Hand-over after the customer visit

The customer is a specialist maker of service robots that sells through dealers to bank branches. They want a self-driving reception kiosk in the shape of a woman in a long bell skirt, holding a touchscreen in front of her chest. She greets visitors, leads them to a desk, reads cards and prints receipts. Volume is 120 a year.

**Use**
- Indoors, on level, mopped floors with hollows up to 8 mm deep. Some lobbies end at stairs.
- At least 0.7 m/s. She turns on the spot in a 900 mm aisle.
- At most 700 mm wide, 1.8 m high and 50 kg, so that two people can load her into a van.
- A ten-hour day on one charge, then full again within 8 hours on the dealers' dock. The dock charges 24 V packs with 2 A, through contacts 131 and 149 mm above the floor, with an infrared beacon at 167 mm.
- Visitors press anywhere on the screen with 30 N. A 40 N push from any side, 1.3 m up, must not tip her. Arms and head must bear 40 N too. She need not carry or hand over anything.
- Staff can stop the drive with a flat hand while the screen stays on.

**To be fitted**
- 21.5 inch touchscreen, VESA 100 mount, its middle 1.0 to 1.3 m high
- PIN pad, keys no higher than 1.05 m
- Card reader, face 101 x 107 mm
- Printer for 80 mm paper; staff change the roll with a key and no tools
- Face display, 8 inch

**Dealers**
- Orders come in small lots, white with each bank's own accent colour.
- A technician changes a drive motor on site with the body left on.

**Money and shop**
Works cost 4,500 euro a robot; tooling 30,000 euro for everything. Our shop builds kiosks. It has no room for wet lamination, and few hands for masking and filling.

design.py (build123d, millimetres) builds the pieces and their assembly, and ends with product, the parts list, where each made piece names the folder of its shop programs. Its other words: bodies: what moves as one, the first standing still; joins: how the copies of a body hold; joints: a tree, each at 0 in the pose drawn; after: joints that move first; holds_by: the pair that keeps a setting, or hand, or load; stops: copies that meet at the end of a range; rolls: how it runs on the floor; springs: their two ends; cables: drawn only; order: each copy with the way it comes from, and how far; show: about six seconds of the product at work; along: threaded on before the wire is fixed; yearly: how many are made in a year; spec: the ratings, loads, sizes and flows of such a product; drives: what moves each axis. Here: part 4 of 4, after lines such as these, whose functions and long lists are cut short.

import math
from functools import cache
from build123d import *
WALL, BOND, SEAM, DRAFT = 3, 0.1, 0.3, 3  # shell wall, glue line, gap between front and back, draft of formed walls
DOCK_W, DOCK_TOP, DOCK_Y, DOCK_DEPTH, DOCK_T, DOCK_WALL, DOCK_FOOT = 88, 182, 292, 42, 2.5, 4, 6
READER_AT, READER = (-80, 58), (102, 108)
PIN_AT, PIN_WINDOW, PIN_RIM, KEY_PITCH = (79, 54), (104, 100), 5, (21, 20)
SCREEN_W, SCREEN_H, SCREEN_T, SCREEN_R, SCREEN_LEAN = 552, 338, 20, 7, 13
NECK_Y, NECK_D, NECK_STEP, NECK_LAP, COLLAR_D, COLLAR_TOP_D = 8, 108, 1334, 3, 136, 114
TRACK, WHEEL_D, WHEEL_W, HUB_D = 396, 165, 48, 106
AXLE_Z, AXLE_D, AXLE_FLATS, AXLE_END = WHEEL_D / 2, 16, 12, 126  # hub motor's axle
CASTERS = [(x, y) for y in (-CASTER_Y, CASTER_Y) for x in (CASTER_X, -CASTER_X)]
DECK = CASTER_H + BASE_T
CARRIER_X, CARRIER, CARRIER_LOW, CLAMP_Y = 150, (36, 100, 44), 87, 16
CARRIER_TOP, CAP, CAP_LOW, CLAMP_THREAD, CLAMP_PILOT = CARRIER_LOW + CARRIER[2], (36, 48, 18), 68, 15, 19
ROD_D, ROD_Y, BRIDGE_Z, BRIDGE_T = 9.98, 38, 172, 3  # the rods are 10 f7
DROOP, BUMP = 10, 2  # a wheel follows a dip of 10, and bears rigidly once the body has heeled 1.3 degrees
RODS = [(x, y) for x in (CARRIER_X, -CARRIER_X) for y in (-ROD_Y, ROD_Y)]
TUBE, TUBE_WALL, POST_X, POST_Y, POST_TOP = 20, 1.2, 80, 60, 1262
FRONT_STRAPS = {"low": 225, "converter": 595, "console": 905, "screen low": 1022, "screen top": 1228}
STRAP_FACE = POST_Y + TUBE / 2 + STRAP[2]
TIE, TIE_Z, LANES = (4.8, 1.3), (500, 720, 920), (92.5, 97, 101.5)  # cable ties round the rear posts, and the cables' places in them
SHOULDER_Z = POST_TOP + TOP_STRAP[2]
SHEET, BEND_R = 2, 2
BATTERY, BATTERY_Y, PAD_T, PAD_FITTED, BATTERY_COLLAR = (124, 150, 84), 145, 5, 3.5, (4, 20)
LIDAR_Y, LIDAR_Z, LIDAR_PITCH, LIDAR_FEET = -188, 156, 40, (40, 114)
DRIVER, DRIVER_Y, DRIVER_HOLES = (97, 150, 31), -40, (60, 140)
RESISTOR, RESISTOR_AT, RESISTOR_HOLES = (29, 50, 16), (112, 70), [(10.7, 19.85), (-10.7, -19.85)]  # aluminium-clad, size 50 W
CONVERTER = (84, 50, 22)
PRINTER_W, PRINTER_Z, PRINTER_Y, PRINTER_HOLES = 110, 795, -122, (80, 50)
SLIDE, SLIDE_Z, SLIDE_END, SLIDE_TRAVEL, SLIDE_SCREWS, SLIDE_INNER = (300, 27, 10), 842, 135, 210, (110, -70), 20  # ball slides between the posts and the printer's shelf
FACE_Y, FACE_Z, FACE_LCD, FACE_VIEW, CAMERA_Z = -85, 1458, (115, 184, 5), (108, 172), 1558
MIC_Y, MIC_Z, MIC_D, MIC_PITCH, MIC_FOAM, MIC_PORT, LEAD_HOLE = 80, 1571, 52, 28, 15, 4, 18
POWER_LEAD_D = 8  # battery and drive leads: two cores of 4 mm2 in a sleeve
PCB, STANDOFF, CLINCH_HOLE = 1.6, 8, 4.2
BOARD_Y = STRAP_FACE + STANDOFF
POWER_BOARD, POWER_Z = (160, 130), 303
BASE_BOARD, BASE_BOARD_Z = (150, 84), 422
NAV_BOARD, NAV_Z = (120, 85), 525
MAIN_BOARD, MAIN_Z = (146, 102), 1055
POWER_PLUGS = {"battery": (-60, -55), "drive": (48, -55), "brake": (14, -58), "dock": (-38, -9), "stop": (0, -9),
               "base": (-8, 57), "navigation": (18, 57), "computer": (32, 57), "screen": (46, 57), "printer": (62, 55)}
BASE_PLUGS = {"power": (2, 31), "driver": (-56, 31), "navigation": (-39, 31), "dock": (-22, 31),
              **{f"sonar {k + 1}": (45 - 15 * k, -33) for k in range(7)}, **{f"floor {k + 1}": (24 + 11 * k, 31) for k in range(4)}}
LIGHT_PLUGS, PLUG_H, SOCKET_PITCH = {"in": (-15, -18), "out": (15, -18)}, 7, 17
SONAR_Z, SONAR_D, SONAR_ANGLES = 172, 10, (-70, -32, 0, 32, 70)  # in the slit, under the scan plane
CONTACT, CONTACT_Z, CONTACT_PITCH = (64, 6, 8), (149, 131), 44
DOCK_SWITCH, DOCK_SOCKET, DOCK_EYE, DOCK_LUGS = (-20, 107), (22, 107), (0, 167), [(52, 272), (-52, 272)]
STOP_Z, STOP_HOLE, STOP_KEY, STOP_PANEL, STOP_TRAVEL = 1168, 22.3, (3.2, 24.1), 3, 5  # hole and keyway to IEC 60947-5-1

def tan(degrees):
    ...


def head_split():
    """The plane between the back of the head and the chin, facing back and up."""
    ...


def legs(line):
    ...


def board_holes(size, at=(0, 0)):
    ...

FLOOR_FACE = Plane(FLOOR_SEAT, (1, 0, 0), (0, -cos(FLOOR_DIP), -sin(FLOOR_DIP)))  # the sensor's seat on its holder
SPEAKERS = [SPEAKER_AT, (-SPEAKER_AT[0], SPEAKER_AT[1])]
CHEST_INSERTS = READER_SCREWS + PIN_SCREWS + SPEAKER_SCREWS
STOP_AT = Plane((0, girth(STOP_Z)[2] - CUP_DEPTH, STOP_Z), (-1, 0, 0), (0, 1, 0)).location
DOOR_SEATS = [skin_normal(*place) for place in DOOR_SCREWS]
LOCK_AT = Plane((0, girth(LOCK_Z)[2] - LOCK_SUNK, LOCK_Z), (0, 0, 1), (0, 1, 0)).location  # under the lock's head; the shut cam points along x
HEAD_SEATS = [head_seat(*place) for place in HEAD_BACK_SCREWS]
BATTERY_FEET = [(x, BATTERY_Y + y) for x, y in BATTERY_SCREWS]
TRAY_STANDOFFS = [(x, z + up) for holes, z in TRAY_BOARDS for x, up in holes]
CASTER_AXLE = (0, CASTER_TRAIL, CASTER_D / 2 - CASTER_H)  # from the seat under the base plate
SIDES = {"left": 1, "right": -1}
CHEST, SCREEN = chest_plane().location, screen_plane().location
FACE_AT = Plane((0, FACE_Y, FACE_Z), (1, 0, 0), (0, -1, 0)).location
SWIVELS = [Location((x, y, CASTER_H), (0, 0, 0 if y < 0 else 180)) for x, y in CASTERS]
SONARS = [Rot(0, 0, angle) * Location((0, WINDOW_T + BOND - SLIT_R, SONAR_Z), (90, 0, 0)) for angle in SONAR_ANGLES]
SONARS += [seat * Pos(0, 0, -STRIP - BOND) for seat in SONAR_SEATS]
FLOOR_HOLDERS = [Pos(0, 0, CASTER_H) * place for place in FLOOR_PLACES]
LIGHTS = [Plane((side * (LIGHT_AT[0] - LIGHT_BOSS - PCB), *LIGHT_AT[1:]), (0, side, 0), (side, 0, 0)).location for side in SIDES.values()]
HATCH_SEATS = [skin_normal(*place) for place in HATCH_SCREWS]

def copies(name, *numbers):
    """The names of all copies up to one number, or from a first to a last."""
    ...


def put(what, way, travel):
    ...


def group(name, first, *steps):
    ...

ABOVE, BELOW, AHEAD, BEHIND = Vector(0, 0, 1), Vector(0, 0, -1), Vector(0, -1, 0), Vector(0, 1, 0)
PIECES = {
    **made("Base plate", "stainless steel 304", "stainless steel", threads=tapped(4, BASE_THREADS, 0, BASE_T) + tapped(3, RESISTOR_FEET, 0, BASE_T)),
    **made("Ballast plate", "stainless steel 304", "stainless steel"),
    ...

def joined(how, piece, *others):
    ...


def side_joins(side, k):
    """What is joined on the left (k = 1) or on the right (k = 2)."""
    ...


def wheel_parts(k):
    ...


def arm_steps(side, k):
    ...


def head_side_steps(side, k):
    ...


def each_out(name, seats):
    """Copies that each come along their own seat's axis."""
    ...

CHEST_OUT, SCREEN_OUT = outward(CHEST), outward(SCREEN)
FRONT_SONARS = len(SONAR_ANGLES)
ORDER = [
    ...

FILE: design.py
    group("chest", "Chest frame-1", put(copies("Chest insert", len(CHEST_INSERTS)) + copies("Mount insert", 4), -CHEST_OUT, 20), put("Chest plate-1", CHEST_OUT + ABOVE, 60),
          put(["Card reader-1", "PIN pad-1", *copies("Loudspeaker", 2)], -CHEST_OUT, 60), put(copies("Chest screw", len(CHEST_INSERTS)), -CHEST_OUT, 40)),
    group("torso front", "Torso front-1", put(["Left seam strip-1", "Right seam strip-1"], BEHIND, 40), put("Slot bezel-1", AHEAD, 40), put("@chest", AHEAD, 400)),
    put("@torso front", AHEAD, 480), put(copies("Console screw", 2) + copies("Mount screw", 2), -CHEST_OUT, 30),
    put("Screen housing-1", SCREEN_OUT, 150), put("Touchscreen-1", SCREEN_OUT, 100), put(copies("Screen screw", 4), -SCREEN_OUT, 30),
    *arm_steps("Left", 1), *arm_steps("Right", 2), put("Neck collar-1", ABOVE, 50),

    group("face", "Head bracket-1", put(["Face display-1", "Camera-1"], AHEAD, 20), put("Face mask-1", AHEAD, 20),
          put("Grommet-1", ABOVE, 20), put("Microphone pad-1", ABOVE, 20), put("Microphone array-1", ABOVE, 20)),
    group("neck", "Neck flange-1", put("Neck tube-1", ABOVE, 20), put("Neck flange-2", ABOVE, 20)),
    group("head", "@neck", put("Chin-1", ABOVE, 30), put("@face", ABOVE, 100), put(copies("Head screw, thread lock", 4), ABOVE, 30),
          *head_side_steps("Left", 1), *head_side_steps("Right", 2),
          put("Visor-1", AHEAD, 250), put("Head back-1", head_split().z_dir, 200), *each_out("Head back screw", HEAD_SEATS)),
    put("@head", ABOVE, 80), put(copies("Neck screw, thread lock", 4), BELOW, 20),  # head and neck lift off together, once the back is off

    group("computer", "Computer tray-1", put(copies("Board standoff", len(TRAY_STANDOFFS) + 1, len(TRAY_STANDOFFS) + 4), BEHIND, 20), put("Main computer-1", BEHIND, 20),
          put(copies("Board screw", len(TRAY_STANDOFFS) + 1, len(TRAY_STANDOFFS) + 4), BEHIND, 30)),
    put("@computer", BEHIND, 250), put(copies("Computer tray screw", 4), BEHIND, 40),
    group("torso back", "Torso back-1", put("Stop cup-1", AHEAD, 200), put("Door frame-1", AHEAD, 200), put(copies("Screw well", 4), BEHIND, 120),
          put(["Stop button body-1", "Stop button head-1"], BEHIND, 70), put("Stop button nut-1", AHEAD, 200), put("Stop button contacts-1", AHEAD, 200)),
    put("@torso back", BEHIND, 320), put(copies("Well screw", 4), BEHIND, 120),
    put("Hatch-1", BEHIND, 130), *each_out("Hatch screw", HATCH_SEATS), put("Paper door-1", BEHIND, 170), *each_out("Door screw", DOOR_SEATS),
]


def cable(d, finish, *corners, into=None):
    """Along corners that are rounded to 3.5 diameters; into: the moving body that holds its last leg."""
    ways, stations = legs(corners), []
    for corner, a, b in zip(corners[1:], ways, ways[1:]):
        setback = 3.5 * d * tan(a.get_angle(b) / 2)
        stations += [("chassis", Vector(corner) - a * setback, a), ("chassis", Vector(corner) + b * setback, b)]
    if into:
        stations[-3:] = [(into, *stations[-1][1:])]
    stations = [("chassis", Vector(corners[0]), ways[0]), *stations, (into or "chassis", Vector(corners[-1]), ways[-1])]
    return {"d": d, "finish": finish, "through": [[body, [round(c, 1) + 0 for c in at], [round(c, 3) + 0 for c in way]] for body, at, way in stations]}


def lead(x, z, y, lane=None):
    """From a plug on one of the trays straight back to y, and from there across to a lane beside the posts."""
    return [(x, BOARD_Y + PCB + PLUG_H, z), (x, y, z), *([(lane, y, z)] if lane else [])]


def power(plug, *way):
    return lead(-POWER_PLUGS[plug][0], POWER_Z + POWER_PLUGS[plug][1], *way)


def base(plug, *way):
    return lead(-BASE_PLUGS[plug][0], BASE_BOARD_Z + BASE_PLUGS[plug][1], *way)


def computer_socket(size, z, column, row, *way):
    (x, _, level), *rest = lead((column - 3.5) * SOCKET_PITCH, z + row * (size[1] / 2 - 8), *way)
    return [(x, BOARD_Y + PCB + 10, level), *rest]


def navigation(*socket):
    return computer_socket(NAV_BOARD, NAV_Z, *socket)


def main(*socket):
    return computer_socket(MAIN_BOARD, MAIN_Z, *socket)


def up_post(lane, low, high):
    return [(lane, POST_Y, low), (lane, POST_Y, high)]


def into_back(place, x, y, depth, run=36):
    """The last leg to the back of a unit."""
    return [(place * Pos(x, y, z)).position for z in (depth - run, depth)]


def up_neck(column, lane, x, y, top):
    """Past the stop button's contacts, and under the shoulder deck."""
    return [*main(column, 1, 110), (lane, 110, STOP_Z - 30), (lane, 110, SHOULDER_Z - 16), (x, NECK_Y + y, SHOULDER_Z - 16), (x, NECK_Y + y, top)]


def sonar_cable(k, lane):
    start = into_back(SONARS[k], 0, 0, -12, 13)[::-1]
    riser, plug = lane + math.copysign(40, lane), base(f"sonar {k + 1}", 104)[::-1]
    way = [*[(lane, start[1].Y, SONAR_Z)] * (abs(start[1].X) < abs(lane)), (lane, -110, 181), (lane, 86, 181)] if k < FRONT_SONARS else [(riser, 200, 190)]
    return cable(3, THIN, *start, *way, (riser, 104, 215), (riser, 104, 374), *plug)


def floor_cable(k):
    """Under the base plate, and up through one of its rear windows."""
    (x, y, z), seat = into_back(FLOOR_HOLDERS[k] * FLOOR_FACE.location, 0, 0, 0, 40)
    riser, depth = math.copysign(140, x), 135 if y < 0 else 150
    return cable(3, THIN, seat, (x, y, z), (x, depth, z), (riser, depth, z), *base(f"floor {k + 1}", depth, riser)[::-1])


def harness(pin, y, lane):
    """From a lane to one pair of the dock harness's plug."""
    (x, *start), _, (_, _, z) = power("dock", y, lane)
    return [(lane, y, z), (x + 4 * pin, y, z), (x + 4 * pin, *start)]


def to_printer(x, z):
    """The loop that follows the drawer."""
    middle = PRINTER_Y + SLIDE_TRAVEL / 2
    return [(x, middle, z), (x, middle, z + 50), (x, PRINTER_Y, PRINTER_Z - 45), (x, PRINTER_Y, PRINTER_Z)]


def dock_wire(way, z):
    """From a ring terminal under a contact's screw, round the battery."""
    x, lane = way * CONTACT_PITCH / 2, 116 + 2 * way
    return cable(2.5, RED if way > 0 else THICK, (x, DOCK_Y - DOCK_T - 1.7, z), (x, DOCK_TURN, z), (lane, DOCK_TURN, z), *harness(way / 3, 112, lane))


def swivels(front, back):
    return {f"caster swivel {k}": front if y < 0 else back for k, (_, y) in enumerate(CASTERS, 1)}


EARTH = board_holes(POWER_BOARD, (0, POWER_Z))[0]  # the screw that ties ground to the base plate
RED, THICK, THIN = "red rubber", "black rubber", "grey rubber"
DRIVER_BACK, DRIVER_FRONT, DOCK_TURN = DRIVER_Y + DRIVER[1] / 2 - 11, DRIVER_Y - DRIVER[1] / 2 + 11, DOCK_Y - DOCK_DEPTH - 12
CONVERTER_Y, CONVERTER_Z = -STRAP_FACE - CONVERTER[2] / 2, FRONT_STRAPS["converter"]

product = {
    "name": "Reception service robot with touchscreen",
    "yearly": 120,
    "pieces": PIECES,
    "bodies": {
        "chassis": ["Base plate-1"],
        **{f"{side} carrier": [f"Wheel carrier-{k}", f"Axle cap-{k}", f"Hub motor stator-{k}",
                               *(copy for name in ("Upper bush", "Lower bush", "Clamp screw, thread lock") for copy in copies(name, 2 * k - 1, 2 * k))] for k, side in enumerate(SIDES, 1)},
        **{f"{side} wheel": wheel_parts(k) for k, side in enumerate(SIDES, 1)},
        **{f"caster fork {k}": [f"Caster fork-{k}"] for k in range(1, 5)},
        **{f"caster wheel {k}": [f"Caster wheel-{k}"] for k in range(1, 5)},
        "stop button": ["Stop button head-1"],
        "printer drawer": ["Printer shelf-1", "Receipt printer-1", "Door carrier-1", "Paper door-1", "Lock barrel-1", "Lock nut-1",
                           *(copy for name in ("Slide inner rail", "Carrier insert", "Carrier screw", "Door insert", "Door screw") for copy in copies(name, 2)),
                           *(copy for name in ("Shelf nut", "Slide screw, thread lock", "Printer screw") for copy in copies(name, 4))],
        "lock": ["Lock plug-1", "Lock cam-1"],
    },
    "joins": [
        *side_joins("Left", 1), *side_joins("Right", 2),
        *([f"{stop} stop-{k}", f"Guide rod-{k}", "press"] for stop in ("Droop", "Bump") for k in range(1, 5)),
        *([f"Foot insert-{k}", f"Skirt foot-{k}", "press"] for k in range(1, 5)),
        *([f"Floor sensor-{k}", f"Floor sensor holder-{k}", "glue"] for k in range(1, 5)), ["Dock receiver-1", "Dock block-1", "glue"],
        ["Main switch-1", "Dock block-1", "snap"], *joined("glue", "Battery tray-1", "Battery pad-1", "Battery collar-1"), ["Battery pad-2", "Battery-1", "glue"],
        *joined("press", "Electronics tray-1", *copies("Board standoff", len(TRAY_STANDOFFS))),
        *joined("press", "Computer tray-1", *copies("Board standoff", len(TRAY_STANDOFFS) + 1, len(TRAY_STANDOFFS) + 4)),
        *joined("glue", "Skirt back-1", "Lower hatch rail-1", "Upper hatch rail-1", *copies("Ultrasonic sensor", FRONT_SONARS + 1, len(SONARS))),
        ["Skirt apron-1", "Slit floor-1", "glue"],
        *joined("glue", "Lidar window-1", "Slit floor-1", "Slit ceiling-1", *copies("Ultrasonic sensor", FRONT_SONARS)),
        *joined("press", "Lower hatch rail-1", *copies("Hatch insert", 2)), *joined("press", "Upper hatch rail-1", *copies("Hatch insert", 3, 4)),
        *joined("press", "Chest frame-1", *copies("Chest insert", len(CHEST_INSERTS)), *copies("Mount insert", 4)),
        *joined("glue", "Torso front-1", "Chest frame-1", "Slot bezel-1"),
        *joined("glue", "Chest plate-1", "Chest frame-1", "Neck collar-1"),
        *joined("glue", "Torso back-1", *copies("Screw well", 4), "Stop cup-1", "Door frame-1"),
        *joined("press", "Door carrier-1", *copies("Door insert", 2), *copies("Carrier insert", 2)), *joined("press", "Printer shelf-1", *copies("Shelf nut", 4)),
        *joined("glue", "Head bracket-1", "Face display-1", "Camera-1", "Microphone pad-1"),
        ["Grommet-1", "Head bracket-1", "snap"], ["Face mask-1", "Face display-1", "glue"], ["Microphone array-1", "Microphone pad-1", "glue"],
    ],
    # A carrier floats between its springs and the floor
    "joints": [
        *({"name": f"{side} suspension", "type": "slide", "on": "chassis", "moves": f"{side} carrier", "at": [way * CARRIER_X, 0, AXLE_Z], "axis": [0, 0, 1],
           "range": [-DROOP, BUMP], "holds_by": "load"} for side, way in SIDES.items()),
        *({"name": f"{side} wheel", "type": "hinge", "on": f"{side} carrier", "moves": f"{side} wheel", "at": [way * TRACK / 2, 0, AXLE_Z], "axis": [1, 0, 0]}
          for side, way in SIDES.items()),
        *({"name": f"caster swivel {k}", "type": "hinge", "on": "chassis", "moves": f"caster fork {k}", "at": list(place.position), "axis": [0, 0, 1]}
          for k, place in enumerate(SWIVELS, 1)),
        *({"name": f"caster wheel {k}", "type": "hinge", "on": f"caster fork {k}", "moves": f"caster wheel {k}",
           "at": [round(c, 2) for c in (place * Pos(CASTER_AXLE)).position], "axis": [1, 0, 0]} for k, place in enumerate(SWIVELS, 1)),
        {"name": "stop button", "type": "slide", "on": "chassis", "moves": "stop button", "at": list(STOP_AT.position), "axis": [0, -1, 0], "range": [0, STOP_TRAVEL],
         "holds_by": ["Stop button body-1", "Stop button head-1"]},
        {"name": "printer drawer", "type": "slide", "on": "chassis", "moves": "printer drawer", "at": [0, 0, SLIDE_Z], "axis": [0, 1, 0], "range": [0, SLIDE_TRAVEL],
         "after": {"lock": 90}, "holds_by": ["Lock cam-1", "Door frame-1"]},
        {"name": "lock", "type": "hinge", "on": "printer drawer", "moves": "lock", "at": [round(c, 2) for c in LOCK_AT.position], "axis": [0, 1, 0], "range": [0, 90],
         "holds_by": ["Lock barrel-1", "Lock plug-1"]},
    ],
    "stops": [stop for k, side in enumerate(SIDES, 1) for stop in (
        {"joint": f"{side} suspension", "at": -DROOP, "between": [f"Lower bush-{2 * k}", f"Droop stop-{2 * k}"]},
        {"joint": f"{side} suspension", "at": BUMP, "between": [f"Upper bush-{2 * k}", f"Bump stop-{2 * k}"]})]
    + [{"joint": "printer drawer", "at": at, "between": ["Slide inner rail-1", "Slide outer rail-1"]} for at in (0, SLIDE_TRAVEL)],
    "springs": [{"copy": f"Wheel spring-{k}", "from": ["left carrier" if x > 0 else "right carrier", [x, y, CARRIER_TOP]], "to": ["chassis", [x, y, BRIDGE_Z]]}
                for k, (x, y) in enumerate(RODS, 1)],
    "drives": [{"joint": f"{side} wheel", "by": [f"Hub motor stator-{k}", f"Hub motor rotor-{k}"], "rated": 4, "peak": 12, "speed": 490} for k, side in enumerate(SIDES, 1)],  # the controller's limit, 0.7 m/s
    "rolls": {"along": [0, -1, 0], "wheels": [*([f"{side} wheel", f"Drive tyre-{k}"] for k, side in enumerate(SIDES, 1)),
                                              *([f"caster wheel {k}", f"Caster wheel-{k}"] for k in range(1, 5))]},
    # Supply rails, all from the power board, which the battery feeds (24 V, 15 Ah, with its protection board):
    #   24 V drive, 30 A fuse, leads of 4 mm2: through two 40 A relays in series to the motor driver; the motors take 12.5 A at rated torque, and 37.5 A for a second at peak.
    #     Each coil runs through the main switch, its own contact of the stop button and a transistor of the base board; a charging plug blocks the first relay.
    #     The first relay fills the driver's capacitors through 22 ohm, and the second then bridges that resistor. The base board reads the rail at each step, and so finds a welded contact.
    #     When the first relay drops, it puts the 50 W resistor on the base plate across the driver, and the motors brake as generators
    #   24 V logic, 7.5 A fuse: through the main switch to the three converters; dock and socket charge with 2 A through this fuse, each through a diode
    #   24 V printer, 3 A: from its own converter, steady whatever the battery's charge
    #   12 V, 3 A: touchscreen (1 A), main computer (0.9 A with its USB units and speakers), navigation computer (0.6 A with the lidar)
    #   5 V, 1 A: base board, seven ultrasonic sensors, four floor sensors and the dock's receiver
    #   On the dock the base board shuts off the 12 V and the printer, so that the pack regains a dimmed day's charge in about 7 hours
    # Motors and their encoders: one cable each from the driver, through the hollow axle. It works on level floors indoors, and has no holding brakes and no fans.
    # Base board: RS485 to the driver, twelve sensor inputs, the volts of battery, dock, drive rail and both stop contacts, and a serial line to the navigation computer, which reads the lidar.
    # Main computer: screen, printer, reader, PIN pad and speakers; face display, camera, microphones and lights through the neck.
    # Each line is one cable with all its cores; its plugs, and the slack that lets a cover be laid aside, are not drawn
    "cables": [
        cable(POWER_LEAD_D, RED, (BATTERY[0] / 2, 135, 135), (120, 135, 135), *power("battery", 135, 120)[::-1]),
        cable(POWER_LEAD_D, RED, *power("drive", 120), (-12, 120, 200), (-12, 54, 200), (-12, 54, 90), (-12, DRIVER_BACK, 90)),
        *(cable(3, THICK, *power("brake", 116 + 2 * way, RESISTOR_AT[0]), (RESISTOR_AT[0], RESISTOR_AT[1] + way * 33, 130),
                (RESISTOR_AT[0], RESISTOR_AT[1] + way * 33, DECK + RESISTOR[2] / 2 + 1.5)) for way in (1, -1)),
        *(cable(6, THICK, (way * 25, DRIVER_FRONT, 90), (way * 25, -130, 90), (way * 25, -130, 140), (way * 102, -130, 140), (way * 102, 0, 140),
                (way * 102, 0, AXLE_Z), (way * (TRACK / 2 - 20), 0, AXLE_Z), into=f"{side} carrier") for side, way in SIDES.items()),
        cable(4, THICK, (DOCK_SWITCH[0], DOCK_Y - 22, DOCK_SWITCH[1]), (DOCK_SWITCH[0], DOCK_TURN, DOCK_SWITCH[1]), (122, DOCK_TURN, DOCK_SWITCH[1]), *harness(1, 118, 122)),
        cable(4, THICK, (DOCK_SOCKET[0], DOCK_Y - 18.5, DOCK_SOCKET[1]), (DOCK_SOCKET[0], DOCK_TURN, DOCK_SOCKET[1]), (127, DOCK_TURN, 118), *harness(-1, 124, 127)),
        cable(3, THIN, (0, DOCK_Y - DOCK_T - 10, DOCK_EYE[1]), (0, DOCK_TURN, DOCK_EYE[1]), (0, DOCK_TURN, 195), (132, 140, 195), *base("dock", 118, 132)[::-1]),
        cable(2.5, "green rubber", (-EARTH[0], BOARD_Y + PCB + 1.7, EARTH[1]), (-EARTH[0], 100, EARTH[1]), (-122, 100, EARTH[1]), (-122, 36, 120), (-60, 36, 120),
              (*BATTERY_FEET[2], 120), (*BATTERY_FEET[2], DECK + 2 * SHEET + 2.2)),
        *(dock_wire(way, z) for way, z in zip((1, -1), CONTACT_Z)),
        cable(4, RED, *power("stop", 118, LANES[0]), *up_post(LANES[0], 440, 1000), (LANES[0], 115, STOP_Z - 48), (5, 115, STOP_Z - 48), (5, 115, STOP_Z - 19)),
        cable(4, THIN, *power("base", 112), *base("power", 112)[::-1]),
        cable(4, THICK, *power("navigation", 124), *navigation(3, -1, 124)[::-1]),
        cable(4, THICK, *power("computer", 122, -LANES[0]), *up_post(-LANES[0], 440, 940), *main(1, -1, 110, -LANES[0])[::-1]),
        cable(4, THICK, *power("screen", 116, -LANES[1]), *up_post(-LANES[1], 440, 1050), (-LANES[1], 0, 1100), (-5, 0, 1100), *into_back(SCREEN, -5, -5, WALL - SCREEN_T, 90)),
        cable(4, THICK, *power("printer", 110, -LANES[2]), *up_post(-LANES[2], 440, CONVERTER_Z + 15), (-LANES[2], CONVERTER_Y, CONVERTER_Z + 15), (-CONVERTER[0] / 2, CONVERTER_Y, CONVERTER_Z + 15)),
        cable(4, THICK, (-20, CONVERTER_Y, CONVERTER_Z + CONVERTER[1] / 2), (-20, CONVERTER_Y, 645), *to_printer(-20, 645), into="printer drawer"),
        cable(4, THIN, *base("driver", 110, 100), (100, 110, 190), (64, 92, 190), (30, 46, 190), (30, 46, 90), (30, DRIVER_BACK, 90)),
        cable(3, THIN, *base("navigation", 110), *navigation(5, -1, 110)[::-1]),
        cable(4, THIN, (0, LIDAR_Y + 38, 166), (0, -120, 166), (-36, -95, 196), (-36, 96, 205), (-112, 96, 205), *navigation(1, -1, 110, -112)[::-1]),
        *(sonar_cable(k, lane) for k, lane in enumerate((-58, -52, 46, 52, 58, -64, 64))), *(floor_cable(k) for k in range(4)),
        cable(4, THIN, *navigation(6, 1, 110, LANES[1]), *up_post(LANES[1], 650, 940), *main(6, -1, 110, LANES[1])[::-1]),
        cable(4, THIN, *main(5, -1, 116, LANES[2]), *up_post(LANES[2], 940, 645), (LANES[2], PRINTER_Y + SLIDE_TRAVEL / 2, 645), *to_printer(20, 645), into="printer drawer"),
        cable(4, THIN, *main(4, -1, 122, 116), (116, -90, 920), *into_back(CHEST, *PIN_AT, -20)),
        cable(5, THIN, *main(3, -1, 124, -116), (-116, 10, 1110), (5, 10, 1110), *into_back(SCREEN, 5, 5, WALL - SCREEN_T, 90)),
        cable(4, THIN, *main(2, -1, 116, -110), (-110, -90, 920), *into_back(CHEST, *READER_AT, -14)),
        *(cable(4, THIN, *main(column, 1, 110, x), *into_back(CHEST, x, y, -34)) for column, (x, y) in zip((6, 1), SPEAKERS)),
        cable(4, THIN, *up_neck(3, -21, -5, -5, FACE_Z), *into_back(FACE_AT, 0, 0, 0)),
        cable(4, THIN, *up_neck(4, 21, 5, -5, CAMERA_Z), *into_back(FACE_AT, 0, CAMERA_Z - FACE_Z, 0)),
        cable(4, THIN, *up_neck(2, -30, -5, 5, 1500), (0, MIC_Y, 1530), (0, MIC_Y, MIC_Z + MIC_FOAM)),
        cable(4, THIN, *up_neck(5, 30, 5, 5, 1420), *into_back(LIGHTS[0], *LIGHT_PLUGS["in"], -PLUG_H)),
        cable(4, THIN, *into_back(LIGHTS[0], *LIGHT_PLUGS["out"], -PLUG_H)[::-1], (0, 24, 1480), *into_back(LIGHTS[1], *LIGHT_PLUGS["in"], -PLUG_H)),
    ],
    "order": ORDER,
    "show": [{"move": {"roll": 120, **swivels(0, 180)}, "seconds": 0.8}, {"move": {"roll": 700}, "seconds": 1.6}, {"light": True, "seconds": 1.2},
             {"move": {"roll": 580, **swivels(180, 0)}, "seconds": 0.8}, {"move": {"roll": 0}, "seconds": 1.6}],
    "spec": {"size": [620, 600, 1600], "grams": 45000, "volts": 24, "run_hours": 10, "mates": [["Screen bracket-1", "VESA 100"]]},
}
